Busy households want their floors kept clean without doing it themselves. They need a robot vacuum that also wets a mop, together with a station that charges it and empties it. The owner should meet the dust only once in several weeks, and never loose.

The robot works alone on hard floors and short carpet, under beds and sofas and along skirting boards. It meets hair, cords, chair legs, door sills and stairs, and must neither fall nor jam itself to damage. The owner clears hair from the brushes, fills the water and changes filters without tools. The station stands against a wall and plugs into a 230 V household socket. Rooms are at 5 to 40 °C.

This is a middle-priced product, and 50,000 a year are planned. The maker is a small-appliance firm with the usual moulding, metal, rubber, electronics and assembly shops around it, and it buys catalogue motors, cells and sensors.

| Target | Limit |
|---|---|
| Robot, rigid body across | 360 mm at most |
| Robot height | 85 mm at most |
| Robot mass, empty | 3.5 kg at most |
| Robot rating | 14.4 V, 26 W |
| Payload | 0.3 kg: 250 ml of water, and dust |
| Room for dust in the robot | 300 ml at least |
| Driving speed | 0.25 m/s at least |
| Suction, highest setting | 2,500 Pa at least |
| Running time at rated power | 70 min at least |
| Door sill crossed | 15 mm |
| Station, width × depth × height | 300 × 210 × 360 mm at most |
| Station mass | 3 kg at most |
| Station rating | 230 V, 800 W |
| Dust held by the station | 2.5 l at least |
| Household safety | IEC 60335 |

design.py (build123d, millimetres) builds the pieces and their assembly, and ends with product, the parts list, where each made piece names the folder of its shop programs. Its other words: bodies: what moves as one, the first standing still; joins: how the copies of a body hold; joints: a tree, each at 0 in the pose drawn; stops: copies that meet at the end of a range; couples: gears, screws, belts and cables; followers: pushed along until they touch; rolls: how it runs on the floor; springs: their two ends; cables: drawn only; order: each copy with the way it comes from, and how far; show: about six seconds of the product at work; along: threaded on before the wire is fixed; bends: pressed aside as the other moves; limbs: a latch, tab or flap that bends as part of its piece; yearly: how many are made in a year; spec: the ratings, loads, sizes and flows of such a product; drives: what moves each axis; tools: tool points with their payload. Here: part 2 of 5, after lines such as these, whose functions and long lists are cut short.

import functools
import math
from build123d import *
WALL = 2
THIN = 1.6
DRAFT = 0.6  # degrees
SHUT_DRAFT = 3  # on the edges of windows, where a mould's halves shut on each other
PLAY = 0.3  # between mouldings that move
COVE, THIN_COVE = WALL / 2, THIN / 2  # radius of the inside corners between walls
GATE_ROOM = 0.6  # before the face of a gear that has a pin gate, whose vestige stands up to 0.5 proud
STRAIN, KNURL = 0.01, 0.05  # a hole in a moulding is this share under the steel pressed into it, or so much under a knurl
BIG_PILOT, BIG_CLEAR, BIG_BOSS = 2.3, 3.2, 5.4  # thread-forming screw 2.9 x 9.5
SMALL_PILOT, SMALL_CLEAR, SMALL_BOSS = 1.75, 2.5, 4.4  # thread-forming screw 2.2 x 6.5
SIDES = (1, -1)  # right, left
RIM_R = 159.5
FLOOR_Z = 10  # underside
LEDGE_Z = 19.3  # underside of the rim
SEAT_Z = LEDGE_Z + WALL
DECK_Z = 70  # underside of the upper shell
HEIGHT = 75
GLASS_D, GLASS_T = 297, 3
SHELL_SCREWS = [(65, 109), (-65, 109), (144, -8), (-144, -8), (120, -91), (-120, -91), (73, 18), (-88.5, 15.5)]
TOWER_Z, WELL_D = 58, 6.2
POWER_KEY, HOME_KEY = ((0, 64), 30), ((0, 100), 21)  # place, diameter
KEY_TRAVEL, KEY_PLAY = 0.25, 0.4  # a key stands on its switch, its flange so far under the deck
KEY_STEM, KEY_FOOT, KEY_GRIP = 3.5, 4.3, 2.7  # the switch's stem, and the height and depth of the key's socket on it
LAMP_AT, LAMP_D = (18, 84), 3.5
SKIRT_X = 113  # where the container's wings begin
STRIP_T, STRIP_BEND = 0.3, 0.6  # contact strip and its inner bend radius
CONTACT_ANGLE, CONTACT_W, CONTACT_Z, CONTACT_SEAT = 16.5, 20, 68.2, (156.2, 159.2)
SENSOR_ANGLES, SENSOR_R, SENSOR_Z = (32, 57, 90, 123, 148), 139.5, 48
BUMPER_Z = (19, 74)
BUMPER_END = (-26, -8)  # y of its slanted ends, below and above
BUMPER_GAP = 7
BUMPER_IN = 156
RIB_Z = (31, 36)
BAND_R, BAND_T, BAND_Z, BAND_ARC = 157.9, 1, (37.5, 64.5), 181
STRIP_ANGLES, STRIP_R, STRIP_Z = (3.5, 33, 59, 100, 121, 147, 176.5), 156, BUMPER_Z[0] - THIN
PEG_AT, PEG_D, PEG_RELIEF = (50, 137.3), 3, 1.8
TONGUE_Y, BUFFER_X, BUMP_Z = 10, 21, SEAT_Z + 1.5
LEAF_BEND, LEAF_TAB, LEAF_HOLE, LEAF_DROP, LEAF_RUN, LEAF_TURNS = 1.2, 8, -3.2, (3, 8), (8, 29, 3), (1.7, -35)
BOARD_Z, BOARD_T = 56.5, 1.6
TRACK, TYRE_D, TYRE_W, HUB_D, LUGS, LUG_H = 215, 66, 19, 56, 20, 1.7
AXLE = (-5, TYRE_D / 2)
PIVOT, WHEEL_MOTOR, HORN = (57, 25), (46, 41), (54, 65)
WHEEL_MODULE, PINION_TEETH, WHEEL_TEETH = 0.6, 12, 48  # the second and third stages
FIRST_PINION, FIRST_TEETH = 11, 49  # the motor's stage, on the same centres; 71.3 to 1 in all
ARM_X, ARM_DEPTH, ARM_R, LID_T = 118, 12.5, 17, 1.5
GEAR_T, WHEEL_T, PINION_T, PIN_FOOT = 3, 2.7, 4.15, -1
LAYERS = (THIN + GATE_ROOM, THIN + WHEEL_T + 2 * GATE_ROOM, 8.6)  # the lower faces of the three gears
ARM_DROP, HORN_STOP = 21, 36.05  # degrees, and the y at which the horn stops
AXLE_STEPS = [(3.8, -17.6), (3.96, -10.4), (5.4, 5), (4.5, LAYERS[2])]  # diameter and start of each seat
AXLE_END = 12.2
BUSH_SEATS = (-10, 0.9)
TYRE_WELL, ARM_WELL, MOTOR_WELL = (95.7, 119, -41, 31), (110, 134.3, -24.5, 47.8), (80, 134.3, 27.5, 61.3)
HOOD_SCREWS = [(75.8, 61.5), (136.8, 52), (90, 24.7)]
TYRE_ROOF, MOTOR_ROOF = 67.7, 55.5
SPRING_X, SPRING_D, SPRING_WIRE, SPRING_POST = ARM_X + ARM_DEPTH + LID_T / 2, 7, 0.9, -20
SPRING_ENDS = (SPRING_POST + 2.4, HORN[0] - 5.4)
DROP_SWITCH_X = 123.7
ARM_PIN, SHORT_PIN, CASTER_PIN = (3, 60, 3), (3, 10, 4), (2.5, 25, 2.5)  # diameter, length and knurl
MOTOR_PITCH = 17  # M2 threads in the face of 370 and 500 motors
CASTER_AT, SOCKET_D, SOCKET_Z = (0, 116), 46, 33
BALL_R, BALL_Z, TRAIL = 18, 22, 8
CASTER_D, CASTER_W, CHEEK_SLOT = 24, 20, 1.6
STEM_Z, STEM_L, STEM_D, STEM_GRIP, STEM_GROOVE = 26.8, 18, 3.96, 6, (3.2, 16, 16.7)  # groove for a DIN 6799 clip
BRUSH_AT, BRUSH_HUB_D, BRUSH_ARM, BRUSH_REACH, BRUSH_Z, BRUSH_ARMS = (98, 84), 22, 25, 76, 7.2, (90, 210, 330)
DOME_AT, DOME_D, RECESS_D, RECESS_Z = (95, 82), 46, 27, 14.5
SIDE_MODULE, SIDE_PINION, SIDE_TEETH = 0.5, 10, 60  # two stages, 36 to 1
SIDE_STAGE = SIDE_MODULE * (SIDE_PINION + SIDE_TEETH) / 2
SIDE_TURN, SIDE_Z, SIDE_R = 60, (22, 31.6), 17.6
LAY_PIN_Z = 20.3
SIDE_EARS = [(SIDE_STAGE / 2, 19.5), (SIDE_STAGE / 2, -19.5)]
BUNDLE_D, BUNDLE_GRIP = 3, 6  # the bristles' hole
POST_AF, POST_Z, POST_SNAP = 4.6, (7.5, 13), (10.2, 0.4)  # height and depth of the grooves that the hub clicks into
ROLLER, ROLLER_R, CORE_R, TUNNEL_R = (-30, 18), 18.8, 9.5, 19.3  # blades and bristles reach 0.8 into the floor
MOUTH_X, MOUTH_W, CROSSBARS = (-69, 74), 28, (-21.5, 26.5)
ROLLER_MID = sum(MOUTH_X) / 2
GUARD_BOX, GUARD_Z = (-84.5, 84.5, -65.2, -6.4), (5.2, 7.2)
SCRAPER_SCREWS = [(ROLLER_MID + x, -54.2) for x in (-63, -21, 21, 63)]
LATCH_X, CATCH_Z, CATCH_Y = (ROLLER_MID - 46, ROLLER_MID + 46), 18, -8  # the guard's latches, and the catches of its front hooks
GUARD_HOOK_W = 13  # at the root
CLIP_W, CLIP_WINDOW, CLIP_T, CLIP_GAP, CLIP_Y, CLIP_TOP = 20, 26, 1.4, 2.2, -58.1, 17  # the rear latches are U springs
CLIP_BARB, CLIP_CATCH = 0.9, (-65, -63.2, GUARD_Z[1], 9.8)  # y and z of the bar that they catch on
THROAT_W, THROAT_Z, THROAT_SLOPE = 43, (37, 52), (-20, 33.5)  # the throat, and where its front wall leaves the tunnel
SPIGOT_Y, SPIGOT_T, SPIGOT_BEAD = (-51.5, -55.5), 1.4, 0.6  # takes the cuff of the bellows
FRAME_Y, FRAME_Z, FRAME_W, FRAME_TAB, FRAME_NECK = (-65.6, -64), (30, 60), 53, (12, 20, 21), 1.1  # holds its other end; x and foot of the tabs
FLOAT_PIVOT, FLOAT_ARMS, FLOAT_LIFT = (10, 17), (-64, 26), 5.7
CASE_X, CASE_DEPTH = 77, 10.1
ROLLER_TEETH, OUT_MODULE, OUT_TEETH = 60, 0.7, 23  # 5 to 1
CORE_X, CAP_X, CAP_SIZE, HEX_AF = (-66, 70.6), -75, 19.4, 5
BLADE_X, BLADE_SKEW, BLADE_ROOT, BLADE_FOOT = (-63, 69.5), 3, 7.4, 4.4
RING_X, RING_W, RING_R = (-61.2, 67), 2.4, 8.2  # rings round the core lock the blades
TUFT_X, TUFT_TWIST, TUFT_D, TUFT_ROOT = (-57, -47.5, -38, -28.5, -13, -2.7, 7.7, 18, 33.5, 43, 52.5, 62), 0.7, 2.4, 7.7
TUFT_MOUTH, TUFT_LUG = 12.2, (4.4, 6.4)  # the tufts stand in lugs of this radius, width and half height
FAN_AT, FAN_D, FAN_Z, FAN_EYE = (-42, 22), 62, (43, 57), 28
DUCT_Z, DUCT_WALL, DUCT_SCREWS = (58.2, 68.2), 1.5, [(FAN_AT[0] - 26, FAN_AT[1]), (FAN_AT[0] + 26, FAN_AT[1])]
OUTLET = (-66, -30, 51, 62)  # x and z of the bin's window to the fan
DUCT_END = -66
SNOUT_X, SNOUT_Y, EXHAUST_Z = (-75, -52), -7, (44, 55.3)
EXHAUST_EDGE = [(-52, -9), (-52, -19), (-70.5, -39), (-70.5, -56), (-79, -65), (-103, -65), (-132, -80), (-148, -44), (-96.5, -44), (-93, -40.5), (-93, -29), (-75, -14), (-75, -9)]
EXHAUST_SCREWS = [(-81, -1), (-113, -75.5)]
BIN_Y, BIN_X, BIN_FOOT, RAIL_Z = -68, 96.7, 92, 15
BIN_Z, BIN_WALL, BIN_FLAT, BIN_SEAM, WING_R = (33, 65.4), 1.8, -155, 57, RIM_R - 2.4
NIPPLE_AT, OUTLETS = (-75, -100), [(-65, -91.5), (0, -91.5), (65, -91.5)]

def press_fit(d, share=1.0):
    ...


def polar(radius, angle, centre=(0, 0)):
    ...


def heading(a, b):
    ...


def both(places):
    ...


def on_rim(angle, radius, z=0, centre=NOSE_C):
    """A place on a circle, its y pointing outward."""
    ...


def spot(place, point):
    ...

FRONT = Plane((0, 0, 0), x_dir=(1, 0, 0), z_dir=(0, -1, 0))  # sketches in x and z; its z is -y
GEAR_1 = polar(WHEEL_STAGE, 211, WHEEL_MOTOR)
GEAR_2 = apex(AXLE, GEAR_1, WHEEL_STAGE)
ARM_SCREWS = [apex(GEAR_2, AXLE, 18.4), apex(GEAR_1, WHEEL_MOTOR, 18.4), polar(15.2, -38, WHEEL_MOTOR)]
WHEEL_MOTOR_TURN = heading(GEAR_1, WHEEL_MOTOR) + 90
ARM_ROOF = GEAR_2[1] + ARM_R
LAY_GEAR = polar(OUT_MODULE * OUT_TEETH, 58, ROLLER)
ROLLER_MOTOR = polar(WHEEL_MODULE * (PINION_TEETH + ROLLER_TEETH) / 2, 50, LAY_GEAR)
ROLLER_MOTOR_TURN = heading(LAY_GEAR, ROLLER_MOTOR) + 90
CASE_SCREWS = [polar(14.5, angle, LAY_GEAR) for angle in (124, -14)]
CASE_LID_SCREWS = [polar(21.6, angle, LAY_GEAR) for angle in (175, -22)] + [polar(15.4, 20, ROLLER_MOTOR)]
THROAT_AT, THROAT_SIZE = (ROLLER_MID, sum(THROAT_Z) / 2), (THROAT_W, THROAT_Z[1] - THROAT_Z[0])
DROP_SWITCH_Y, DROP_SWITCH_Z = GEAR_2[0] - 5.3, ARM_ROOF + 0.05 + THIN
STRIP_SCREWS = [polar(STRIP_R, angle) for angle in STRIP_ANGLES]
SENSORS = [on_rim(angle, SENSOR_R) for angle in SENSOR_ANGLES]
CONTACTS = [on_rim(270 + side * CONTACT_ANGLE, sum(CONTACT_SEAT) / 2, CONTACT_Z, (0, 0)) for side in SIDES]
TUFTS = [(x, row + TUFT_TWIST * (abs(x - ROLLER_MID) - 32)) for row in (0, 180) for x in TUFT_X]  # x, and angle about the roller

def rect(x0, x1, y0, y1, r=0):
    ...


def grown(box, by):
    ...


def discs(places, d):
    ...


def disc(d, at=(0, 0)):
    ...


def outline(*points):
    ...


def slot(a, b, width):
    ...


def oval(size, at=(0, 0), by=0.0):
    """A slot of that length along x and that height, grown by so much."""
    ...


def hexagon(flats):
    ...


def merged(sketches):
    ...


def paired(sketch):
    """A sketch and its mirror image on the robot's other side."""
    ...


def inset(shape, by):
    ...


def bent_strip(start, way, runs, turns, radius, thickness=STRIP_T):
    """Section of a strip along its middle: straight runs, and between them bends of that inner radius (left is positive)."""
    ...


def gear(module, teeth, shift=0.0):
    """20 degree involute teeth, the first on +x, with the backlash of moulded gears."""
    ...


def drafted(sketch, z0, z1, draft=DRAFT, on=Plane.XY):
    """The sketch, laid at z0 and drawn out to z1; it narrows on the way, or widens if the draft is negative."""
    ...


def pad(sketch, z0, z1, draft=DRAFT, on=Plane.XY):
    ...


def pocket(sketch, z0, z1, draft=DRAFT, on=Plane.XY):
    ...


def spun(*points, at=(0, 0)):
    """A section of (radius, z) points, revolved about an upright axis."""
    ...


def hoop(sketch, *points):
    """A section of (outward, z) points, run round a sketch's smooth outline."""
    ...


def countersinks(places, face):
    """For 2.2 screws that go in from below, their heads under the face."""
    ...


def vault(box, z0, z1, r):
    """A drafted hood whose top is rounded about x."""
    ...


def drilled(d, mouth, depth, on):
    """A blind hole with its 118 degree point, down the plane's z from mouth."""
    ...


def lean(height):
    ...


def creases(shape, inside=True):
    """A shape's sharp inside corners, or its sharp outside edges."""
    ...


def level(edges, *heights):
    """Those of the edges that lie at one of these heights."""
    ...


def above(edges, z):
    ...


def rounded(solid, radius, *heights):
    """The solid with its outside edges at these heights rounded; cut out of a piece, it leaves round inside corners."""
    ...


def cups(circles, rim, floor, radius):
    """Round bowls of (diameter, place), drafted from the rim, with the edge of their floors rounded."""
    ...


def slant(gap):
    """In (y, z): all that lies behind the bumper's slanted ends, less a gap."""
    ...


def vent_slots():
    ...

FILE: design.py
def make_upper_shell():
    seat, ring, lip = GLASS_D / 2 + 0.6, 153.5, BIN_Z[1] + BIN_WALL + PLAY
    stop = (-47, THROAT_Z[1] + PLAY + THIN)  # on the roller housing's roof
    with BuildPart() as shell:
        add(spun((ring - 1, DECK_Z + 2.6), (ring - 1, HEIGHT - 0.4), (155, HEIGHT - 0.4), (158.2, HEIGHT - 1), (RIM_R - 0.55, HEIGHT - 2), (RIM_R, LEDGE_Z),
                 (RIM_R - WALL, LEDGE_Z), (RIM_R - WALL - 0.55, DECK_Z + 1.8), (156, DECK_Z + 2.6)))
        add(drafted(slant(BUMPER_GAP), -170, 170, 0, Plane.YZ), mode=Mode.INTERSECT)
        pocket(rect(-SKIRT_X, SKIRT_X, -170, 0), lip, LEDGE_Z - 1, -DRAFT)  # the container's opening
        for side in SIDES:
            pocket(vent_slots(), side * 110, side * 165, 0, Plane.YZ)
        add(spun((0, DECK_Z), (seat + 1.4, DECK_Z), (seat + 1.5, DECK_Z + 3), (ring - 1.4, DECK_Z + 3), (ring - 1.3, DECK_Z), (ring, DECK_Z), (ring - 0.1, HEIGHT - 0.6),
                 (ring - 0.8, HEIGHT), (seat + 0.1, HEIGHT), (seat, HEIGHT - GLASS_T), (0, HEIGHT - GLASS_T)))
        # ribs that guide the container, posts and the roller housing's stop
        pad(merged([rect(x - 0.6, x + 0.6, -math.sqrt(148 ** 2 - x * x), BIN_Y - 2) for x in (-80, -27, 27, 80)]), DECK_Z, lip)
        pad(discs(SHELL_SCREWS, BIG_BOSS), TOWER_Z, DECK_Z, -DRAFT)
        pad(discs(SHELL_SCREWS[4:6], BIG_BOSS + 0.4) - disc(2 * seat + 2), DECK_Z, DECK_Z + 3.2, -DRAFT)
        pocket(discs(SHELL_SCREWS, BIG_PILOT), TOWER_Z, DECK_Z, 0.5)
        y, z = polar(math.dist(FLOAT_PIVOT, stop), heading(FLOAT_PIVOT, stop) - FLOAT_LIFT, FLOAT_PIVOT)
        pad(rect(ROLLER_MID - 6, ROLLER_MID + 6, y, y + 1.2), z, DECK_Z, -DRAFT)
        pad(rect(ROLLER_MID - 8, ROLLER_MID + 8, FRAME_Y[1] + 0.2, FRAME_Y[1] + 1.6), FRAME_Z[1] - 2.5, DECK_Z, -DRAFT)  # backs the throat's frame, and keeps it down
        pad(merged([rect(ROLLER_MID + s * 6 - 0.6, ROLLER_MID + s * 6 + 0.6, FRAME_Y[0] - 1, FRAME_Y[1] + 1) for s in SIDES]), FRAME_Z[1] + 0.1, DECK_Z, -DRAFT)
        pad(paired(rect(DROP_SWITCH_X - 2.5, DROP_SWITCH_X + 2.5, DROP_SWITCH_Y - 3.1, DROP_SWITCH_Y - 2)), DROP_SWITCH_Z + 6.6, DECK_Z, -DRAFT)  # keep the drop switches seated
        pad(disc(LAMP_D + 3, LAMP_AT), DECK_Z, DECK_Z - 2)
        pocket(disc(LAMP_D + 0.06, LAMP_AT), DECK_Z - 2, HEIGHT, 0)
        for at, d in (POWER_KEY, HOME_KEY):  # a lead-in takes each key
            add(spun((0, DECK_Z), (d / 2 + 0.75, DECK_Z), (d / 2 + 0.05, DECK_Z + 0.7), (d / 2 + 0.1, HEIGHT), (0, HEIGHT), at=at), mode=Mode.SUBTRACT)
        pocket(paired(rect(seat + 0.5, ring - 1.6, -14, -5)), HEIGHT - 0.6, HEIGHT, 0)  # notches in the ring, at the bumper's ends
        for place in CONTACTS:  # flat seats of the rear contacts
            half = (CONTACT_SEAT[1] - CONTACT_SEAT[0]) / 2
            pocket(rect(-CONTACT_W / 2 - 0.3, CONTACT_W / 2 + 0.3, -3, 3), -2, 1, 0, Plane(place))
            pad(rect(-half, half, 0, 5.2, 0.7), -CONTACT_W / 2 - 1, CONTACT_W / 2 + 1, 0, Plane(place * Plane.YZ.location))
    return shell.part


def make_top_glass():
    with BuildPart() as glass:
        pad(disc(GLASS_D), 0, GLASS_T, 0)
        chamfer(glass.edges().sort_by(Axis.Z)[-1], 0.5)
        pocket(merged([disc(d + 0.6, at) for at, d in (POWER_KEY, HOME_KEY, (LAMP_AT, LAMP_D))]), 0, GLASS_T, 0)
    return glass.part


def key(d):
    """A dished cap with a flange under the deck, and a socket that is pressed on its switch's stem; z = 0 is the socket's mouth."""
    foot, r, bore = BOARD_Z + BOARD_T + KEY_FOOT, d / 2 - 0.2, press_fit(KEY_STEM, 0.8) / 2
    deck, top = DECK_Z - KEY_PLAY - foot, HEIGHT - 0.1 - foot
    with BuildPart() as cap:
        with BuildSketch(Plane.XZ):
            with BuildLine():
                Polyline((r - 1, top), (r - 0.6, top), (r - 0.1, top - 0.5), (r, deck), (r + 1.5, deck), (r + 1.5, deck - 1.2), (r - 1.4, deck - 1.2), (r - 1.5, top - 1.9), (3.1, top - 3),
                         (3, 0), (bore + 0.3, 0), (bore, 0.3), (bore, KEY_GRIP), (1.3, KEY_GRIP), (1.2, top - 3), (0, top - 3), (0, top - 1.4))
                TangentArc((0, top - 1.4), (r - 1, top), tangent=(1, 0))
            make_face()
        revolve(axis=Axis.Z)
        fillet([edge for edge in level(creases(cap.part), top - 1.9, top - 3) if edge.radius > 3], THIN_COVE)  # under the cap
    return cap.part


def make_power_key():
    return key(POWER_KEY[1])


def make_home_key():
    return key(HOME_KEY[1])


def make_light_guide():
    with BuildPart() as guide:
        add(spun((0, -7), (1.4, -7), (1.5, -1.2), (2.8, -1.2), (2.8, 0), (LAMP_D / 2, 0), (LAMP_D / 2, 3), (LAMP_D / 2 - 0.1, 6.9), (0, 6.9)))
    return guide.part


# ---- Bumper
def bumper_section(inner=BUMPER_IN):
    low, high = BUMPER_Z
    return [(inner, low), (158.4, low), (159, low + 2), (159.2, RIB_Z[0] + 2), (158.8, high - 1.2), (158, high), (inner + 0.5 * bool(inner), high)]


def sensor_windows():
    """For each slide of the mould: the windows behind the band, as boxes (across, z). A bar in each keeps the band's glare from the receiver"""
    x, y = zip(*[spot(place, (0, BAND_R - 0.8 - SENSOR_R + 2 * math.sin(math.radians(angle))))[:2] for place, angle in zip(SENSORS, SENSOR_ANGLES)])
    pair = lambda c: merged([rect(c + side * 0.6, c + side * 6.5, SENSOR_Z - 1, SENSOR_Z + 9) for side in SIDES])
    return merged([pair(c) for c in x[1:4]]), pair(y[0])


def make_bumper():
    low = BUMPER_Z[0]
    with BuildPart() as bumper:
        add(spun(*bumper_section()))
        add(spun((158, RIB_Z[0] - 1), (159.9, RIB_Z[0] + 0.6), (160, RIB_Z[0] + 2), (159.9, RIB_Z[1] - 0.6), (158, RIB_Z[1] + 1)) & drafted(rect(-170, 170, -6, 170), 0, 80, 0))
        pocket(slant(0), -170, 170, 0, Plane.YZ)
        pocket((disc(330) - disc(2 * BAND_R)) & rect(-170, 170, -1.7, 170), BAND_Z[0] - 0.2, BAND_Z[1] + 0.2, 0)
        ahead, aside = sensor_windows()
        pocket(ahead, -100, -170, 0, FRONT)
        for side in SIDES:
            pocket(aside, side * 100, side * 170, 0, Plane.YZ)
        pad(discs(STRIP_SCREWS, SMALL_BOSS), low, low + 7.5)
        tongues = [on_rim(angle, 154.5) * rect(-3.5, 3.5, -3.8, 3.8, 1) for angle in SENSOR_ANGLES[1::2]]  # they slide on the chassis' ledge
        pad(merged(tongues) + paired(rect(148.6, 157, TONGUE_Y - 3, TONGUE_Y + 3, 1)), SEAT_Z + 0.1, SEAT_Z + 1.9)
        pocket(discs(STRIP_SCREWS, SMALL_PILOT), low, low + 6.2, 0.5)
    return bumper.part


def make_bumper_band():
    with BuildPart() as band:
        with BuildSketch(Plane.XZ.rotated((0, 0, 90 - BAND_ARC / 2))):
            add(rect(BAND_R, BAND_R + BAND_T, *BAND_Z))
        revolve(axis=Axis.Z, revolution_arc=BAND_ARC)
    return band.part


def make_bumper_strip():
    top = BUMPER_Z[0]
    notches = [(90, 14), (15, 19), (165, 19), (41, 13), (139, 13)]  # angle and half width: cliff sensors and brush domes
    with BuildPart() as strip:
        ring = (disc(2 * 158.6) - disc(2 * 149)) & rect(-170, 170, BUMPER_END[0], 170)
        for angle, half in notches:
            ring -= on_rim(angle, 0, centre=(0, 0)) * (outline((-half - 6, 144), (half + 6, 144), (half - 4, 160), (4 - half, 160)) & disc(2 * 154.3))
        pad(ring + paired(slot(PEG_AT, (PEG_AT[0] + 2.5, PEG_AT[1] + 7), 4.4)), top, STRIP_Z, 1)
        add(spun((157.9, STRIP_Z), (159, STRIP_Z), (159, STRIP_Z + 1.1)), mode=Mode.SUBTRACT)  # a ramp for sills
        pad(discs(both([PEG_AT]), PEG_D), top, BUMP_Z + 5.2)
        add(countersinks(STRIP_SCREWS, STRIP_Z), mode=Mode.SUBTRACT)
    return strip.part


def make_right_bumper_spring():
    """A tab on a boss, and a leaf that runs along the wall"""
    face = LEAF_BEND + STRIP_T / 2
    with BuildPart() as spring:
        pad(bent_strip((2 * LEAF_HOLE, STRIP_T / 2), 0, (-2 * LEAF_HOLE, LEAF_DROP[1] - LEAF_BEND), (-90,), LEAF_BEND), -LEAF_TAB / 2, LEAF_TAB / 2, 0, Plane.YZ)
        pad(bent_strip((0, face), 180, LEAF_RUN, [-turn for turn in LEAF_TURNS], LEAF_BEND), -LEAF_DROP[1], -LEAF_DROP[0], 0)
        pocket(disc(SMALL_CLEAR, (0, LEAF_HOLE)), 0, STRIP_T, 0)
    return spring.part


def mirrored(part):
    with BuildPart() as image:
        add(part.mirror(Plane.YZ))
    return image.part


def make_left_bumper_spring():
    return mirrored(make_right_bumper_spring())


# ---- Drive wheels. The arm, its cover and its gears lie in side_plane(side, ARM_X); the left ones are mirror images
def arm_outline():
    gears = discs([AXLE, GEAR_2, GEAR_1], 2 * ARM_R) + disc(28, WHEEL_MOTOR)
    return gears + merged([slot(screw, polar(3, heading(screw, hub), screw), 5.2) for screw, hub in zip(ARM_SCREWS, (GEAR_2, GEAR_1, WHEEL_MOTOR))])


def arm_circles():
    return [(2 * (ARM_R - 1.4), at) for at in (AXLE, GEAR_2, GEAR_1)] + [(25, WHEEL_MOTOR)]


def make_right_wheel_arm():
    """The gear case, which is also the suspension arm."""
    sleeve, (y, z) = (MOTOR_WELL[0] + 0.4 - ARM_X, MOTOR_WELL[1] - 0.4 - ARM_X), PIVOT
    with BuildPart() as arm:
        pad(arm_outline(), ARM_DEPTH, 0)
        pad(outline(polar(ARM_R - 0.4, -45, GEAR_1), (y - 9.8, z - 0.2), (y, z - 0.2), (y, z + 7), (y - 14, z + 7)), ARM_DEPTH, 0)  # the neck to the pivot
        add(cups(arm_circles(), ARM_DEPTH, THIN, THIN_COVE), mode=Mode.SUBTRACT)
        pad(disc(6.8, PIVOT), ARM_DEPTH, sleeve[0])
        pad(disc(6.8, PIVOT), ARM_DEPTH, sleeve[1])
        # two gussets brace the sleeve
        add(drafted(rect(y - 12, y, z, z + 2.2), 0, sleeve[0]) & drafted(outline((y - 12, 0), (y, 0), (y, sleeve[0]), (y - 2, sleeve[0])), 0, -60, 0, FRONT))
        add(drafted(rect(y - 2.4, y - 0.2, z, z + 7.5), 0, sleeve[0]) & drafted(outline((z, 0), (z + 7.5, 0), (z + 2, sleeve[0]), (z, sleeve[0])), 0, 70, 0, Plane.YZ))
        pocket(disc(3.2, PIVOT), sleeve[1] - 14, sleeve[1], -0.5)
        pocket(disc(3.2, PIVOT), sleeve[1] - 14, sleeve[0], -0.5)
        pad(disc(11.6, AXLE), 0, BUSH_SEATS[0] + 1.2)
        pad(disc(11.6, AXLE), THIN, BUSH_SEATS[1] + 2.8)
        pad(disc(4.6, GEAR_2), THIN, LAYERS[1] - 0.1)
        pad(disc(5, GEAR_1), THIN, LAYERS[0] - 0.1)
        pocket(disc(6, AXLE), BUSH_SEATS[1] + 1, BUSH_SEATS[0])
        for seat in BUSH_SEATS:  # sintered bushes 4 x 8 x 4
            pocket(disc(press_fit(8), AXLE), seat, seat + 4, 0)
        pad(discs([GEAR_1, GEAR_2], 4.2), 0, PIN_FOOT - 1)
        pocket(discs([GEAR_1, GEAR_2], press_fit(2)), PIN_FOOT, LAYERS[1], 0)
        pocket(disc(6.5, WHEEL_MOTOR) + discs([polar(s * MOTOR_PITCH / 2, WHEEL_MOTOR_TURN, WHEEL_MOTOR) for s in SIDES], 2.3), 0, THIN, 0)
        pocket(discs(ARM_SCREWS, SMALL_PILOT), ARM_DEPTH, THIN, 0.5)
    return arm.part


def make_right_arm_cover():
    """Holds the gears' pins, and carries the horn for the spring"""
    with BuildPart() as cover:
        pad(arm_outline() + slot(HORN, polar(3, heading(WHEEL_MOTOR, HORN), WHEEL_MOTOR), 8), ARM_DEPTH, ARM_DEPTH + LID_T)
        pad(disc(4.6, GEAR_1), ARM_DEPTH, LAYERS[0] + WHEEL_T + PINION_T + 0.15)
        pocket(discs([GEAR_1, GEAR_2], 2.1), LAYERS[0], PIN_FOOT + 14.1, 0)
        pocket(discs(ARM_SCREWS, SMALL_CLEAR) + disc(3, HORN), ARM_DEPTH, ARM_DEPTH + LID_T, 0)
    return cover.part


def hood(t):
    """The wheel housing's form, t outside its room."""
    foot = SEAT_Z - (t == 0)
    with BuildPart() as form:
        for bay in (vault(grown(TYRE_WELL, t), foot, TYRE_ROOF + t, 29 + t), vault(grown(ARM_WELL, t), foot, ARM_ROOF + 0.05 + t, 12 + t),
                    drafted(rect(*grown(MOTOR_WELL, t + 0.05), 2.5 + t), foot, MOTOR_ROOF + t)):
            add(bay.fillet(THIN_COVE + t, above(creases(bay, False), foot)))
    return form.part


def make_right_wheel_housing():
    roof, y = DROP_SWITCH_Z, DROP_SWITCH_Y
    with BuildPart() as housing:
        add(hood(THIN))
        for side in (0, 1):  # where the tyre's hood meets its neighbours
            fillet(creases(housing.part).filter_by_position(Axis.X, TYRE_WELL[side] - WALL, TYRE_WELL[side] + WALL).sort_by(SortBy.LENGTH)[-1], THIN_COVE)
        pad(merged([slot((x, y), polar(2, heading((x, y), (110, 44)), (x, y)), BIG_BOSS) for x, y in HOOD_SCREWS]), SEAT_Z, SEAT_Z + 10.5)
        pad(disc(4.9, (SPRING_X, SPRING_POST)), ARM_ROOF - 7, DECK_Z - 0.5)  # the spring's post, and its gusset
        pad(rect(SPRING_X - 0.9, SPRING_X + 0.9, SPRING_POST, SPRING_POST + 14), ARM_ROOF - 7, HORN[1] - SPRING_D / 2 - 1)
        pad(rect(DROP_SWITCH_X - 4.2, DROP_SWITCH_X + 4.1, y - 7.7, y + 7.7), roof - 0.5, roof + 4)
        add(hood(0), mode=Mode.SUBTRACT)
        pocket(rect(TYRE_WELL[0] + 1.2, ARM_WELL[0] + 2, MOTOR_WELL[2] - 2.5, MOTOR_WELL[2] + 1), SEAT_Z, MOTOR_ROOF - 1.5, 0)  # blunts the edge between tyre and motor
        pocket(rect(DROP_SWITCH_X - 3, DROP_SWITCH_X + 3, y - 6.5, y + 6.5), roof, roof + 4, 0)  # 13 x 6 microswitch
        pocket(rect(DROP_SWITCH_X - 1.9, DROP_SWITCH_X + 1.9, y - 6.3, y + 6.3), ARM_ROOF - 1, roof, 0)
        pocket(rect(SPRING_X - 1.3, SPRING_X + 1.3, HORN_STOP, 58.5) + rect(81.5, 89, 33, 53, 2), MOTOR_ROOF - 0.5, MOTOR_ROOF + 2, 0)  # the horn's slot, which ends its travel, and the cable's way
        pocket(discs(HOOD_SCREWS, BIG_PILOT), SEAT_Z, SEAT_Z + 9, 0.5)
        pocket(disc(ARM_PIN[0], PIVOT), MOTOR_WELL[0] - 6, MOTOR_WELL[1] + 6, 0, Plane.YZ)
    return housing.part


def make_left_wheel_arm():
    return mirrored(make_right_wheel_arm())


def make_left_arm_cover():
    return mirrored(make_right_arm_cover())


def make_left_wheel_housing():
    return mirrored(make_right_wheel_housing())


def spur(bore, *rims):
    """Gears of (module, teeth, shift, width), one on the other about a bore"""
    with BuildPart() as wheel:
        z = 0
        for module, teeth, shift, width in rims:
            pad(gear(module, teeth, shift), z, z + width, 0)
            z += width
        pocket(disc(bore), 0, z, 0)
    return wheel.part


def make_wheel_pinion():
    return spur(press_fit(2, 2), (WHEEL_MODULE, FIRST_PINION, 0.35, 3.3))


def make_first_gear():
    return spur(2.2, (WHEEL_MODULE, FIRST_TEETH, -0.35, WHEEL_T), (WHEEL_MODULE, PINION_TEETH, 0.3, PINION_T))


def make_wheel_gear():
    return spur(2.2, (WHEEL_MODULE, WHEEL_TEETH, -0.3, WHEEL_T), (WHEEL_MODULE, PINION_TEETH, 0.3, PINION_T))


def make_axle_gear():
    return spur(AXLE_STEPS[-1][0] - KNURL, (WHEEL_MODULE, WHEEL_TEETH, -0.3, AXLE_END - LAYERS[2]))


def stepped(steps, end, lead=0.3):
    """The (radius, z) outline of a shaft of (diameter, start) steps, with a lead-in at both ends."""
    ends = [z for _, z in steps[1:]] + [end]
    points = [(d / 2, z) for (d, start), stop in zip(steps, ends) for z in (start, stop)]
    (r0, z0), (r1, z1) = points[0], points[-1]
    return [(0, z0), (r0 - lead, z0), (r0, z0 + lead), *points[1:-1], (r1, z1 - lead), (r1 - lead, z1), (0, z1)]


def make_axle():
    """Knurled at both ends, for the hub and the gear"""
    with BuildPart() as axle:
        add(spun(*stepped(AXLE_STEPS, AXLE_END)))
    return axle.part


def pin_outline(d, length, grip):
    return stepped([(d + KNURL, 0), (d, grip)], length, 0.2)


def knurled_pin(size):
    """Its knurl starts at z = 0"""
    with BuildPart() as pin:
        add(spun(*pin_outline(*size)))
    return pin.part


def make_arm_pin():
    return knurled_pin(ARM_PIN)


def make_roller_pin():
    return knurled_pin(SHORT_PIN)


def make_caster_axle():
    return knurled_pin(CASTER_PIN)


def make_wheel_hub():
    """z = 0 is the tyre's middle; the open side faces the arm."""
    half, r = TYRE_W / 2, HUB_D / 2
    with BuildPart() as hub:
        pad(disc(HUB_D), half, -half)
        pocket(disc(HUB_D - 2 * WALL), half, WALL - half)
        fillet(creases(hub.part), COVE)
        pad(disc(8.4), WALL - half, 0.2)
        pad(disc(15.6) - disc(12.8), WALL - half, half - 3)  # labyrinth round the bearing boss
        pad(merged([Rot(0, 0, 60 * k) * rect(7.2, r - 1.5, -0.6, 0.6) for k in range(6)]), WALL - half, 1)
        pocket(disc(AXLE_STEPS[0][0] - KNURL), 0.2, WALL - half, 0)
    return hub.part


def make_tyre():
    half, r = TYRE_W / 2, TYRE_D / 2
    with BuildPart() as tyre:
        for way in SIDES:  # two staggered rows of blocks
            starts = [(k - 0.25 - (way < 0) / 2) * 360 / LUGS for k in range(LUGS)]
            grooves = [outline(polar(r + 1, a + 9.3), polar(r - LUG_H, a + 11), polar(r - LUG_H, a + 16), polar(r + 1, a + 17.7)) for a in starts]
            pad(disc(TYRE_D) - grooves, 0, way * half)
        pocket(disc(HUB_D), half, -half)
    return tyre.part


def make_suspension_spring():
    with BuildPart() as spring:
        pad(disc(SPRING_D) - disc(SPRING_D - 2 * SPRING_WIRE), 0, SPRING_ENDS[1] - SPRING_ENDS[0], 0)
    return spring.part

# ---- Caster, about its swivel axis
def ball(r, top):
    with BuildPart() as form:
        with BuildSketch(Plane.XZ):
            with BuildLine():
                arc = CenterArc((0, BALL_Z), r, -90, 88)
                Polyline(arc @ 1, (r + 0.15, top), (0, top), arc @ 0)
            make_face()
        revolve(axis=Axis.Z)
    return form.part


def roller_well(t):
    return (-CASTER_W / 2 - PLAY - t, CASTER_W / 2 + PLAY + t, -30, CASTER_D / 2 - TRAIL + 1 + t)


def roller_room():
    room = drafted(rect(*roller_well(0)), CASTER_D + 1, 0, -DRAFT)
    return room.fillet(THIN_COVE, above(room.edges(), 0))


def make_caster_fork():
    top, roof = BALL_Z + 5, CASTER_D + 1
    with BuildPart() as fork:
        add(ball(BALL_R, top))
        hollow = ball(BALL_R - 1.8, top + 1) - drafted(rect(*roller_well(1.8)), top - 0.3, 0, -DRAFT)
        add(hollow.fillet(0.7, creases(hollow, False).filter_by_position(Axis.Z, 0, top)), mode=Mode.SUBTRACT)
        add(roller_room(), mode=Mode.SUBTRACT)
        pad(disc(7.6), roof + 0.5, SOCKET_Z - 0.1)
        fillet(level(creases(fork.part), top - 0.3), THIN_COVE)
        pocket(disc(STEM_D), STEM_Z, SOCKET_Z, 0)
        pocket(disc(CASTER_PIN[0], (-TRAIL, CASTER_D / 2)), -BALL_R, BALL_R, 0, Plane.YZ)
        pocket(rect(-BALL_R, BALL_R, -TRAIL - CHEEK_SLOT / 2, CHEEK_SLOT / 2 - TRAIL), CASTER_D / 2, 0, -DRAFT)  # the cheeks are open under the axle's ends
    return fork.part


def make_caster_roller():
    half, r = CASTER_W / 2, CASTER_D / 2
    with BuildPart() as roller:
        with BuildSketch(Plane.XZ):
            with BuildLine():
                ThreePointArc((r - 1.8, -half), (r, 0), (r - 1.8, half))
                Polyline((r - 1.8, half), (r - 3.6, half), (r - 3.8, 1), (3.4, 1), (3.2, half), (1.47, half), (1.35, 0), (1.47, -half), (3.2, -half), (3.4, -1),
                         (r - 3.8, -1), (r - 3.6, -half), (r - 1.8, -half))
            make_face()
        revolve(axis=Axis.Z)
    return roller.part


def make_caster_stem():
    """Knurled into the fork, with a groove for its clip"""
    with BuildPart() as stem:
        add(spun(*stepped([(STEM_D + KNURL, 0), (STEM_D, STEM_GRIP), STEM_GROOVE[:2], (STEM_D, STEM_GROOVE[2])], STEM_L)))
    return stem.part


# ---- Side brushes, about the brush's axis; the lay gear lies toward +x
def side_circles(by=0.0):
    return [(2 * (SIDE_R + by), (x, 0)) for x in (0, SIDE_STAGE)]


def side_outline(by=0.0):
    return merged([disc(*circle) for circle in side_circles(by)])


def make_side_gear_case():
    low, high = SIDE_Z
    with BuildPart() as case:
        add(cups(side_circles(), high, low, THIN_COVE + THIN))
        pad(slot(*SIDE_EARS, 6.2), high, high - WALL)
        add(cups(side_circles(-THIN), high, low + THIN, THIN_COVE), mode=Mode.SUBTRACT)
        pad(disc(11.2), low, RECESS_Z - 0.3)
        fillet(level(creases(case.part), low), THIN_COVE)
        pad(disc(5, (SIDE_STAGE, 0)), low + THIN, low + THIN + 0.2)
        pad(disc(5, (SIDE_STAGE, 0)), low, LAY_PIN_Z - 1)
        pad(disc(11), low + THIN, low + THIN + 0.3)
        pocket(disc(7.2), RECESS_Z - 0.3, low + 2, -0.5)
        pocket(disc(press_fit(2), (SIDE_STAGE, 0)), LAY_PIN_Z, low + 2, 0)
        pocket(discs(SIDE_EARS, BIG_CLEAR), high - WALL, high, 0)
    return case.part


def make_side_gear_lid():
    """Carries the motor, in line with the brush"""
    with BuildPart() as lid:
        pad(side_outline() + slot(*SIDE_EARS, 6.2), SIDE_Z[1], SIDE_Z[1] + THIN)
        pocket(disc(6.5) + discs([(0, s * MOTOR_PITCH / 2) for s in SIDES], 2.3) + discs(SIDE_EARS, BIG_CLEAR), SIDE_Z[1], SIDE_Z[1] + THIN, 0)
        pocket(disc(2.1, (SIDE_STAGE, 0)), SIDE_Z[1], LAY_PIN_Z + 12.1, 0)
    return lid.part


def make_side_pinion():
    return spur(press_fit(2, 2), (SIDE_MODULE, SIDE_PINION, 0.4, 3.4))


def make_side_lay_gear():
    return spur(2.2, (SIDE_MODULE, SIDE_PINION, 0.4, 4.1), (SIDE_MODULE, SIDE_TEETH, -0.4, GEAR_T))


def post_grooves(by=0.0):
    """In (x, z): a V groove in two faces of the brush's post."""
    (z, depth), x = POST_SNAP, POST_AF / 2
    return paired(outline((x - depth + by, z), (x + depth + by, z - 4 * depth), (x + depth + by, z + 4 * depth)))


def make_brush_gear():
    """The output gear with its journal and the brush's square post."""
    z = SIDE_Z[0] + WALL
    with BuildPart() as wheel:
        pad(gear(SIDE_MODULE, SIDE_TEETH, -0.4), z, z + 3.4, 0)
        pad(disc(7.15), z, POST_Z[1], 0.55)
        pad(rect(*grown((0, 0, 0, 0), POST_AF / 2), 0.6), POST_Z[1], POST_Z[0])
        pocket(post_grooves(), -POST_AF, POST_AF, 0, FRONT)
        pocket(disc(3.4), z + 3.4, POST_Z[1] + 1)
    return wheel.part


def brush_hub_blank():
    r = BRUSH_HUB_D / 2
    with BuildPart() as hub:
        with BuildSketch(Plane.XZ):
            with BuildLine():
                Polyline((r - 1, BRUSH_Z - 1.6), (r, BRUSH_Z), (r - 0.2, POST_Z[1]), (r - 2.2, POST_Z[1]), (r - 2.4, BRUSH_Z + 2.8), (5.4, BRUSH_Z + 2.8), (5.2, POST_Z[1]), (0, POST_Z[1]), (0, BRUSH_Z - 2.9))
                TangentArc((0, BRUSH_Z - 2.9), (r - 1, BRUSH_Z - 1.6), tangent=(1, 0))
            make_face()
        revolve(axis=Axis.Z)
        for angle in BRUSH_ARMS:
            pad(disc(5.4), r - 4, BRUSH_ARM, 1, arm_plane(angle))
        pocket(rect(*grown((0, 0, 0, 0), POST_AF / 2 - 0.03), 0.6), POST_Z[1], POST_Z[0] - GATE_ROOM)
        pad(post_grooves(0.03), -1.5, 1.5, 0, FRONT)  # two beads click into the post
    return hub.part


def arm_plane(angle):
    return Plane((0, 0, BRUSH_Z), x_dir=(0, 0, 1), z_dir=(*polar(1, angle), 0))


def make_brush_hub():
    with BuildPart() as hub:
        add(brush_hub_blank())
        add([drilled(BUNDLE_D, BRUSH_ARM, BUNDLE_GRIP, arm_plane(angle)) for angle in BRUSH_ARMS], mode=Mode.SUBTRACT)
    return hub.part


# ---- Roller module. Its gear case lies in side_plane(1, CASE_X)
def tunnel(t):
    y, z = ROLLER
    r = TUNNEL_R + t
    return vault((MOUTH_X[0] - t, CASE_X - 1.8 + t, y - r - 0.1, y + r + 0.1), GUARD_Z[1] - (t == 0), z + r, r - 0.4)


def throat(by):
    return oval(THROAT_SIZE, THROAT_AT, by)


def chimney_width(t, y0, y1, top):
    half = THROAT_W / 2 + 0.8 + 1.25 * t
    return drafted(rect(ROLLER_MID - half, ROLLER_MID + half, y0, y1), GUARD_Z[1] - (t == 0), top)


def chimney(t):
    """Leads from the tunnel up to the throat, t outside its room."""
    rear, top, middle = ROLLER[0] - TUNNEL_R - 0.6 - 0.85 * t, THROAT_Z[1] + PLAY + t, THROAT_AT[1]
    y, z = THROAT_SLOPE[0] + 1.4 * t, THROAT_SLOPE[1]
    back = [(rear - lean(2 * middle - top), top), (rear - lean(middle), middle)] if t else [(rear + lean(top), top)]  # outside, it is drafted both ways from the spigot
    return chimney_width(t, -70, 0, top) & drafted(outline((rear, 0), (ROLLER[0], 0), (y, z), (y - top + z, top), *back), -50, 50, 0, Plane.YZ)


def make_roller_housing():
    y, z = ROLLER
    rim, half = GUARD_Z[1], CLIP_W / 2 + 0.4
    with BuildPart() as housing:
        add(tunnel(1.8))
        add(chimney(THIN))
        pad(throat(SPIGOT_T), -SPIGOT_Y[0] - 1, -SPIGOT_Y[1], 0, FRONT)
        pad(throat(SPIGOT_T + SPIGOT_BEAD), -SPIGOT_Y[1] - 1, -SPIGOT_Y[1], 0, FRONT)
        pad(merged([rect(x - 2, x + 2, y + TUNNEL_R - 0.3, FLOAT_PIVOT[0] + 3.5) for x in FLOAT_ARMS]), FLOAT_PIVOT[1] - 2.9, FLOAT_PIVOT[1] + 2.9)
        for x in LATCH_X:  # catches of the guard: a bar between two cheeks behind, and a ledge before
            pad(merged([rect(x + s * half, x + s * (half + THIN), CLIP_CATCH[0], y - TUNNEL_R - 0.7) for s in SIDES]), rim, rim + 6)
            pad(rect(x - half - 0.5, x + half + 0.5, *CLIP_CATCH[:2]), *CLIP_CATCH[2:], 0)
            pad(rect(x - 7, x + 7, y + TUNNEL_R + 0.7, CATCH_Y), rim, CATCH_Z)
        pad(merged([rect(CASE_X - 8, CASE_X, a - 2.3, a + 2.3) for a, _ in CASE_SCREWS[:1]]), z + 15, CASE_SCREWS[0][1] + 2.5)  # lugs of the gear case
        pad(rect(CASE_X - 8, CASE_X, y + 15, CASE_SCREWS[1][0] + 2.4), CASE_SCREWS[1][1] - 2.5, CASE_SCREWS[1][1] + 2.5)
        pad(rect(GUARD_BOX[0] - 4, MOUTH_X[0] - 1, y + 12, y + 15), FLOOR_Z + WALL, FLOOR_Z + WALL + 12)  # rests on the chassis' floor
        for way, foot in ((tunnel(0), rim), (chimney(0).solid(), THROAT_Z[0])):
            add(way.fillet(THIN_COVE, above(creases(way, False), foot)), mode=Mode.SUBTRACT)
        pocket(throat(0), -SPIGOT_Y[1], -SPIGOT_Y[0] - 4, DRAFT, FRONT)
        pocket(rect(MOUTH_X[0] - 3, MOUTH_X[0] + 1, y - CAP_SIZE / 2 - 0.2, y + CAP_SIZE / 2 + 0.2), z + CAP_SIZE / 2 + 0.2, rim - 1, -DRAFT)
        pocket(slot(ROLLER, (y, 0), 14), CASE_X - 3, CASE_X + 1, 0, Plane.YZ)
        pocket(discs(CASE_SCREWS, SMALL_PILOT), CASE_X, CASE_X - 6, 0.5, Plane.YZ)
        for x in FLOAT_ARMS:
            pocket(disc(SHORT_PIN[0], FLOAT_PIVOT), x - 3, x + 3, 0, Plane.YZ)
    return housing.part


def case_circles(by=0.0):
    return [(2 * (19.1 + by), LAY_GEAR), (2 * (9.2 + by), ROLLER), (2 * (12.4 + by), ROLLER_MOTOR)]


def case_room(by=0.0):
    return merged([disc(*circle) for circle in case_circles(by)])


def case_outline():
    hubs = (LAY_GEAR, LAY_GEAR, ROLLER_MOTOR)
    return case_room(1.4) + merged([slot(screw, polar(3, heading(screw, hub), screw), 5) for screw, hub in zip(CASE_LID_SCREWS, hubs)])


def make_roller_gear_case():
    with BuildPart() as case:
        pad(case_outline(), CASE_DEPTH, 0)
        add(cups(case_circles(), CASE_DEPTH, 1.8, THIN_COVE), mode=Mode.SUBTRACT)
        pad(disc(13.6, ROLLER), 0, -0.8)
        pad(disc(13.6, ROLLER) + disc(5, LAY_GEAR), 1.8, 2)
        pocket(disc(press_fit(10), ROLLER), -4, 2, 0)  # sintered bush 6 x 10 x 6
        pocket(disc(press_fit(2), LAY_GEAR) + discs(CASE_SCREWS, SMALL_CLEAR), 0, 2, 0)
        pocket(disc(10.1, ROLLER_MOTOR) + discs([polar(s * 8, ROLLER_MOTOR_TURN, ROLLER_MOTOR) for s in SIDES], 2.8), 0, 2, 0)  # face of a 385 motor
        pocket(discs(CASE_LID_SCREWS, SMALL_PILOT), CASE_DEPTH, 1.8, 0.5)
    return case.part


def make_roller_gear_lid():
    with BuildPart() as lid:
        pad(case_outline(), CASE_DEPTH, CASE_DEPTH + LID_T)
        pad(disc(4.6, LAY_GEAR), CASE_DEPTH + LID_T, 13)
        pocket(disc(2.1, LAY_GEAR), CASE_DEPTH, 12.1, 0)
        pocket(discs(CASE_LID_SCREWS, SMALL_CLEAR), CASE_DEPTH, CASE_DEPTH + LID_T, 0)
    return lid.part


def make_roller_pinion():
    return spur(press_fit(2.3, 2), (WHEEL_MODULE, PINION_TEETH, 0.3, 5))


def make_roller_lay_gear():
    with BuildPart() as wheel:
        add(spur(2.2, (OUT_MODULE, OUT_TEETH, 0, 4.6), (WHEEL_MODULE, ROLLER_TEETH, -0.3, GEAR_T)))
        pocket(disc(11) - disc(5.4), 0, 5)
    return wheel.part


def make_roller_drive_gear():
    """The output gear with its journal and the hexagon that turns the roller"""
    with BuildPart() as wheel:
        pad(gear(OUT_MODULE, OUT_TEETH), 2.2, 6.5, 0)
        pad(disc(5.92), 2.2, -4.2, 0)
        pad(hexagon(HEX_AF), -4.2, -10.2)
        pocket(disc(2.6), 6.5, -8, 0.5)
    return wheel.part


def blade_plan(width):
    ends = [(BLADE_X[0], -BLADE_SKEW), (ROLLER_MID, BLADE_SKEW), (BLADE_X[1], -BLADE_SKEW)]
    return outline(*[(x, y - width / 2) for x, y in ends], *[(x, y + width / 2) for x, y in ends[::-1]])


def tuft_plane(x, angle):
    return Plane((x, 0, 0), x_dir=(1, 0, 0), z_dir=(0, *polar(1, angle)))


def blade_bed():
    """What the blades fill in the core: a V of groove above and below, and four rings that join them."""
    with BuildPart() as bed:
        for way in SIDES:
            pad(blade_plan(BLADE_FOOT), BLADE_ROOT, CORE_R + 1, 0, Plane.XY.rotated((90 - 90 * way, 0, 0)))
        for x in (RING_X[0], *CROSSBARS, RING_X[1]):
            add(spun((RING_R, x - RING_W / 2 + 0.3), (RING_R, x + RING_W / 2 - 0.3), (CORE_R + 1, x + RING_W / 2), (CORE_R + 1, x - RING_W / 2)).moved(Plane.YZ.location))
    return bed.part


def roller_core_blank():
    """Along x, with a lug for each tuft"""
    width, half = TUFT_LUG
    with BuildPart() as core:
        for way in SIDES:
            pad(merged([rect(x - width / 2, x + width / 2, -15, 15) for x in TUFT_X]), 0, way * half)
        add(drafted(disc(2 * TUFT_MOUTH), *CORE_X, 0, Plane.YZ), mode=Mode.INTERSECT)
        pad(disc(2 * CORE_R), *CORE_X, 0, Plane.YZ)
        pad(disc(2 * CORE_R + 0.6) & rect(-15, 15, -half + 0.3, half - 0.3), TUFT_X[0], TUFT_X[-1], 0, Plane.YZ)  # a land joins the lugs
        pocket(disc(12.6), CORE_X[1], CORE_X[0] + 4, 0.5, Plane.YZ)
        pocket(disc(SHORT_PIN[0]), CORE_X[0], CORE_X[0] + 4, 0, Plane.YZ)
        add(blade_bed(), mode=Mode.SUBTRACT)
    return core.part


def make_roller_core():
    """With two V rows of holes for the tufts"""
    with BuildPart() as core:
        add(roller_core_blank())
        add([drilled(TUFT_D, TUFT_MOUTH, TUFT_MOUTH - TUFT_ROOT, tuft_plane(*tuft)) for tuft in TUFTS], mode=Mode.SUBTRACT)
    return core.part


def make_roller_blade():
    """Both blades, moulded over the core."""
    with BuildPart() as blade:
        add(blade_bed() & drafted(disc(2 * CORE_R), *CORE_X, 0, Plane.YZ))
        for way in SIDES:
            on = Plane.XY.rotated((90 - 90 * way, 0, 0))
            pad(blade_plan(2.1), BLADE_ROOT + 0.4, ROLLER_R + 1, 2.5, on)
            pocket(merged([rect(x - 2, x + 2, -6, 6) for x in CROSSBARS]), 11.5, ROLLER_R + 1, -5, on)  # to pass the guard's crossbars
        add(drafted(disc(2 * ROLLER_R), *CORE_X, 0, Plane.YZ), mode=Mode.INTERSECT)
    return blade.part


def make_roller_drive_plug():
    with BuildPart() as plug:
        pad(disc(2 * CORE_R), 0, WALL)
        pad(disc(12.58), 0, -7, 0.5)
        pocket(hexagon(HEX_AF + 0.2), WALL, -5)
    return plug.part


def make_roller_cap():
    """Holds the idle end's 683 bearing, and sits in the housing's end wall"""
    depth, square = CORE_X[0] - CAP_X - 0.5, grown((0, 0, 0, 0), CAP_SIZE / 2)
    with BuildPart() as cap:
        pad(rect(*square, 2), depth, 0)
        pocket(rect(*grown(square, -1.5), 1), depth, THIN)
        pad(disc(10), THIN, depth)
        pocket(disc(press_fit(7)), depth, depth - 3, 0)
        pocket(disc(5.6), depth - 3, THIN)
    return cap.part


def hook_prism(x, y, way, points):
    """A section of (way along y, z) points, as wide as a hook of the guard, whose sides lean."""
    width = drafted(rect(x - GUARD_HOOK_W / 2, x + GUARD_HOOK_W / 2, y - 5, y + 5), GUARD_Z[0], CATCH_Z + 4, SHUT_DRAFT)
    return drafted(outline(*[(y + way * a, z) for a, z in points]), x - GUARD_HOOK_W, x + GUARD_HOOK_W, 0, Plane.YZ) & width


def barb_window(x, y, way):
    """Through the guard and up to a hook's barb, which it forms."""
    return hook_prism(x, y, way, [(-0.2, GUARD_Z[0]), (1.4, GUARD_Z[0]), (0.7, CATCH_Z + 0.1), (-0.2, CATCH_Z + 0.1)])


def hook(x, y, way):
    """A snap arm on the guard; its barb points along y by way, and catches on top of CATCH_Z."""
    points = [(-0.15, GUARD_Z[0]), (0, CATCH_Z + 0.1), (0.7, CATCH_Z + 0.1), (0.7, CATCH_Z + 0.7), (-0.4, CATCH_Z + 3), (-1.1, CATCH_Z + 3), (-1.5, GUARD_Z[0])]
    return hook_prism(x, y, way, points)


GUARD_HOOKS = [(x, CATCH_Y + 0.05, -1) for x in LATCH_X]


def clip_section():
    """In (y, z): a U spring with its barb and its finger bar, which lies flush; a pull on the guard swings the barb further in."""
    low, rear, catch = GUARD_Z[0], CLIP_Y - 2 * CLIP_T - CLIP_GAP, CLIP_CATCH[3] + 0.1
    with BuildSketch() as section:
        add(outline((CLIP_Y + 0.15, low), (CLIP_Y, CLIP_TOP + CLIP_T), (rear + 0.1, CLIP_TOP + CLIP_T), (rear, catch + 3), (rear - CLIP_BARB, catch + 0.6), (rear - CLIP_BARB, catch), (rear, catch),
                    (rear + 0.1, low), (rear + CLIP_T - 0.1, low), (rear + CLIP_T + 0.1, CLIP_TOP), (CLIP_Y - CLIP_T - 0.1, CLIP_TOP), (CLIP_Y - CLIP_T + 0.1, low)))
        fillet(section.vertices().group_by(Axis.Y)[-1], CLIP_T + 0.7)
        fillet([corner for corner in section.vertices() if abs(corner.Y - CLIP_TOP) < 0.01], 0.8)
    return section.sketch


def clip_width(x):
    """Gives a U spring's sides their draft, both ways from the guard's upper face."""
    plan = rect(x - CLIP_W / 2, x + CLIP_W / 2, -70, -50)
    return drafted(plan, GUARD_Z[1], 0) + drafted(plan, GUARD_Z[1], 25, SHUT_DRAFT)


def mouth_section():
    """In (y, z): the guard's opening, which widens toward the roller."""
    near, far, (low, high) = ROLLER[0] - MOUTH_W / 2, ROLLER[0] + MOUTH_W / 2, GUARD_Z
    return outline((near, 3), (far, 3), (far, low - 0.6), (far + 2.2, high), (near - 2.2, high), (near, low - 0.6))


def make_roller_guard():
    low, high = GUARD_Z
    y = ROLLER[0]
    mouth = (*MOUTH_X, y - MOUTH_W / 2, y + MOUTH_W / 2)
    with BuildPart() as guard:
        pad(rect(*GUARD_BOX, 1), high, low)
        pad(rect(MOUTH_X[0] - 5, MOUTH_X[1] + 5, -58, -11.5) - rect(MOUTH_X[0] - 1, MOUTH_X[1] + 1, -60, y), low, low - 1.6, 40)  # the raised frame
        pocket(mouth_section(), *MOUTH_X, 0, Plane.YZ)
        pad(merged([rect(x - 1, x + 1, mouth[2] - 0.4, mouth[3] + 1) for x in CROSSBARS]), low + 0.4, low - 1.2, 5)
        pad(discs(SCRAPER_SCREWS, SMALL_BOSS), high, high + 3.6)
        pocket(discs(SCRAPER_SCREWS, SMALL_PILOT), low, high + 3.6, 0.5)
        pad(rect(CAP_X - 2, CAP_X - 0.2, y - 6, y + 6), high, ROLLER[1])  # keeps the roller on its hexagon
        pad(merged([rect(CAP_X - 1, MOUTH_X[0] - 0.5, y + s * 5 - 0.7, y + s * 5 + 0.7) for s in SIDES]), high, ROLLER[1] - CAP_SIZE / 2 - 0.05)
        for x, at, way in GUARD_HOOKS:
            add(barb_window(x, at, way), mode=Mode.SUBTRACT)
            add(hook(x, at, way))
        for x in LATCH_X:  # the rear latches stand in windows that are open to the edge
            pocket(rect(x - CLIP_WINDOW / 2, x + CLIP_WINDOW / 2, GUARD_BOX[2] - 1, CLIP_Y - CLIP_T + 0.1), low, high, 0)
            add(drafted(clip_section(), x - CLIP_W, x + CLIP_W, 0, Plane.YZ) & clip_width(x))
            pad(rect(x - 8, x + 8, y - TUNNEL_R - 3.4, y - TUNNEL_R - 2), high, high + 2.5, 3)  # bears on the housing's back, and keeps all four barbs home
    return guard.part


def make_scraper():
    low, y = GUARD_Z[0], ROLLER[0] - MOUTH_W / 2 - 0.6
    with BuildPart() as scraper:
        pad(rect(*MOUTH_X, -57.5, y), low, low - 0.8, 0)
        pad(rect(*MOUTH_X, y - 1.1, y), low - 0.8, 0.4, 2)
        pocket(discs(SCRAPER_SCREWS, 3), low, low - 1, 0)
    return scraper.part


def make_scraper_strip():
    top = GUARD_Z[0] - 0.8
    with BuildPart() as strip:
        pad(rect(*MOUTH_X, -58, ROLLER[0] - MOUTH_W / 2 - 1.9), top, top - THIN, 1)
        add(countersinks(SCRAPER_SCREWS, top - THIN), mode=Mode.SUBTRACT)
    return strip.part


def make_pivot_clamp():
    """Shuts a pivot pin of the roller housing into its saddle"""
    with BuildPart() as clamp:
        pad(slot((0, 0), (0, 8), 5.7), 0, THIN)
        pocket(disc(SMALL_CLEAR), 0, THIN, 0)
    return clamp.part


def frame(width, height, web, thickness):
    """A die-cut gasket round an opening of width by height, drawn at its free thickness"""
    x, y = width / 2, height / 2
    with BuildPart() as gasket:
        pad(rect(-x - web, x + web, -y - web, y + web, 2) - rect(-x, x, -y, y, 1.5), 0, thickness, 0)
    return gasket.part


def make_throat_seal():
    """A bellows, moulded as it lies with the roller down; its z is -y. The cuff is stretched over the housing's spigot, the neck sits in the frame,
    and the lip seals on the bin. Its fold follows the roller's whole float"""
    cuff, bead, (back, front) = -SPIGOT_Y[0] + 0.3, -SPIGOT_Y[1], (-y for y in FRAME_Y)
    grip, fold, crest = SPIGOT_T - 0.25, (bead + front - 0.9) / 2, 5.6
    outside = [(grip + 1.2, cuff), (grip + 1.7, bead - 1), (grip + 1.7, bead), (crest, fold - 0.4), (crest, fold + 0.4), (2.8, front - 1.1), (2.8, front), (FRAME_NECK, front), (FRAME_NECK, back),
               (2.8, back), (2.8, back + 0.8), (1.4, back + 0.8), (3.6, back + 2.45), (3.2, back + 2.9)]
    inside = [(0, back + 0.4), (0, front - 0.9), (1.7, front - 0.9), (crest - 0.65, fold + 0.1), (crest - 0.65, fold - 0.1), (SPIGOT_T + SPIGOT_BEAD, bead + 0.05), (SPIGOT_T + SPIGOT_BEAD, bead - 1.05),
              (grip, bead - 1.05), (grip, cuff)]
    with BuildPart() as bellows:
        add(hoop(oval(THROAT_SIZE), *outside, *inside))
    return bellows.part


def make_throat_frame():
    """Stands with two tabs in the chassis; its z is -y"""
    tabs = merged([rect(ROLLER_MID + side * FRAME_TAB[0], ROLLER_MID + side * FRAME_TAB[1], FRAME_TAB[2], FRAME_Z[0] + 1, 0.8) for side in SIDES])
    with BuildPart() as plate:
        pad(rect(ROLLER_MID - FRAME_W / 2, ROLLER_MID + FRAME_W / 2, *FRAME_Z, 3) + tabs - throat(FRAME_NECK), -FRAME_Y[1], -FRAME_Y[0], 0)
    return plate.part


# ---- Air ducts
def duct_plan(by=0.0):
    left, right, (x, y) = OUTLET[0] - 3.5 - by, OUTLET[1] + 3.5 + by, FAN_AT
    return outline((left, DUCT_END - by), (right, DUCT_END - by), (x + 17 + by, y), (x - 17 - by, y), (left, -40)) + disc(2 * (18.5 + by), FAN_AT)


def duct_form(t):
    """The suction duct, t inside its skin; its floor dips to the bin's window."""
    low, high = DUCT_Z
    side = outline((-70, OUTLET[2] - 3.5 + t), (-54 - t / 2, OUTLET[2] - 3.5 + t), (-42 - t / 2, low + t), (50, low + t), (50, 80), (-70, 80))
    return drafted(duct_plan(-t), high + t, 40) & drafted(side, -80, 0, 0, Plane.YZ)


def make_suction_duct():
    low = DUCT_Z[0]
    with BuildPart() as duct:
        add(duct_form(0))
        pad(slot(*DUCT_SCREWS, 7), low + DUCT_WALL, low)
        pad(discs(DUCT_SCREWS, 6), low, FAN_Z[1])
        way = duct_form(DUCT_WALL).solid()
        add(way.fillet(THIN_COVE, creases(way, False).filter_by_position(Axis.Z, 0, DUCT_Z[1])), mode=Mode.SUBTRACT)
        pocket(disc(FAN_EYE, FAN_AT) + discs(DUCT_SCREWS, SMALL_CLEAR), FAN_Z[1], low + DUCT_WALL, 0)
        pocket(rect(*OUTLET, 1.5), -DUCT_END + 1, -DUCT_END - 2.2, 0, FRONT)
    return duct.part


def make_suction_duct_lid():
    with BuildPart() as lid:
        pad(duct_plan(), DUCT_Z[1], DUCT_Z[1] + DUCT_WALL)
        pad(duct_plan(-DUCT_WALL - 0.15) - duct_plan(-DUCT_WALL - 1.15), DUCT_Z[1], DUCT_Z[1] - 1)
    return lid.part


def exhaust_room(by=0.0):
    """Open at the fan's mouth and at the vent."""
    room = inset(outline(*EXHAUST_EDGE), DUCT_WALL - by)
    a, b = EXHAUST_EDGE[6:8]
    way = heading(a, b)
    mouth = [polar(out, way + 90, polar(along, way, a)) for along, out in ((3 - by, -3), (math.dist(a, b) - 4 + by, -3), (math.dist(a, b) - 4 + by, 2), (3 - by, 2))]
    return room + outline(*mouth) + rect(SNOUT_X[0] + DUCT_WALL - by, SNOUT_X[1] - DUCT_WALL + by, SNOUT_Y - 5, SNOUT_Y)


def exhaust_way():
    floor = EXHAUST_Z[0] + DUCT_WALL
    return rounded(drafted(exhaust_room(), EXHAUST_Z[1], floor, SHUT_DRAFT), THIN_COVE, floor)


def make_exhaust_duct():
    low, high = EXHAUST_Z
    with BuildPart() as duct:
        pad(outline(*EXHAUST_EDGE), high, low)
        pad(slot(EXHAUST_SCREWS[0], (-76, -15.5), 5.5) + slot(EXHAUST_SCREWS[1], (-111, -69), 5.5), high, high - DUCT_WALL)
        add(exhaust_way(), mode=Mode.SUBTRACT)
        pocket(discs(EXHAUST_SCREWS, SMALL_CLEAR), high, high - DUCT_WALL, 0)
    return duct.part


def make_exhaust_duct_lid():
    edge = outline(*EXHAUST_EDGE)
    with BuildPart() as lid:
        pad(edge, EXHAUST_Z[1], EXHAUST_Z[1] + DUCT_WALL)
        pad((inset(edge, DUCT_WALL + 0.15) - inset(edge, DUCT_WALL + 1.15)) & rect(-128, 0, -90, -16), EXHAUST_Z[1], EXHAUST_Z[1] - 1)
    return lid.part


def make_suction_seal():
    return frame(OUTLET[1] - OUTLET[0], OUTLET[3] - OUTLET[2], 3.4, 3.2)


def make_exhaust_seal():
    return frame(SNOUT_X[1] - SNOUT_X[0] - 4, 8.6, 3, 3)


def make_fan_seal():
    with BuildPart() as seal:
        pad(disc(FAN_EYE + 8) - disc(FAN_EYE), 0, 1.8, 0)
    return seal.part


# ---- Dust and water container
def bin_plan(t=0.0):
    return rect(-BIN_X + t, BIN_X - t, BIN_FLAT + t, BIN_Y - t) & disc(2 * (RIM_R - t))


@functools.cache
def bin_body(t):
    """Tank and bin in one, t inside the skin; the outside has the wings that close the body's rim."""
    wings = (disc(2 * RIM_R) - disc(2 * WING_R)) & paired(rect(BIN_X - 5, SKIRT_X - 0.9, -170, 0))
    return drafted(bin_plan(t) if t else bin_plan() + wings, BIN_Z[1], FLOOR_Z - 1)


def tank_form(t):
    top = BIN_Z[0]
    with BuildPart() as form:
        add(spun((0, FLOOR_Z + t), (131, FLOOR_Z + t), (165, FLOOR_Z + 10.5 + t), (165, top), (0, top)))
        add(spun((0, FLOOR_Z + t + 0.6), (134, FLOOR_Z + t + 0.6), (165, FLOOR_Z + 5 + t), (165, top), (0, top)) & drafted(rect(-38 + t, 38 - t, -170, -126), top, 0))  # the rear block
        add(bin_body(t), mode=Mode.INTERSECT)
        pocket(paired(rect(BIN_FOOT - t, 120, -170, 0)), RAIL_Z + 0.1 + t, FLOOR_Z - 1, -DRAFT)  # rides on the chassis' rails
    return form.part


def channel_plan(by=0.0):
    y = OUTLETS[0][1]
    return slot((OUTLETS[0][0] - 3, y), (OUTLETS[2][0] + 3, y), 3 + 2 * by) + slot(NIPPLE_AT, (0, NIPPLE_AT[1]), 3 + 2 * by) + rect(-1.4 - by, 1.4 + by, NIPPLE_AT[1], y)


def grille(count, half, y0, y1):
    pitch = (2 * half + 1.2) / count
    return merged([rect(-half + k * pitch, -half + (k + 1) * pitch - 1.2, y0, y1) for k in range(count)])
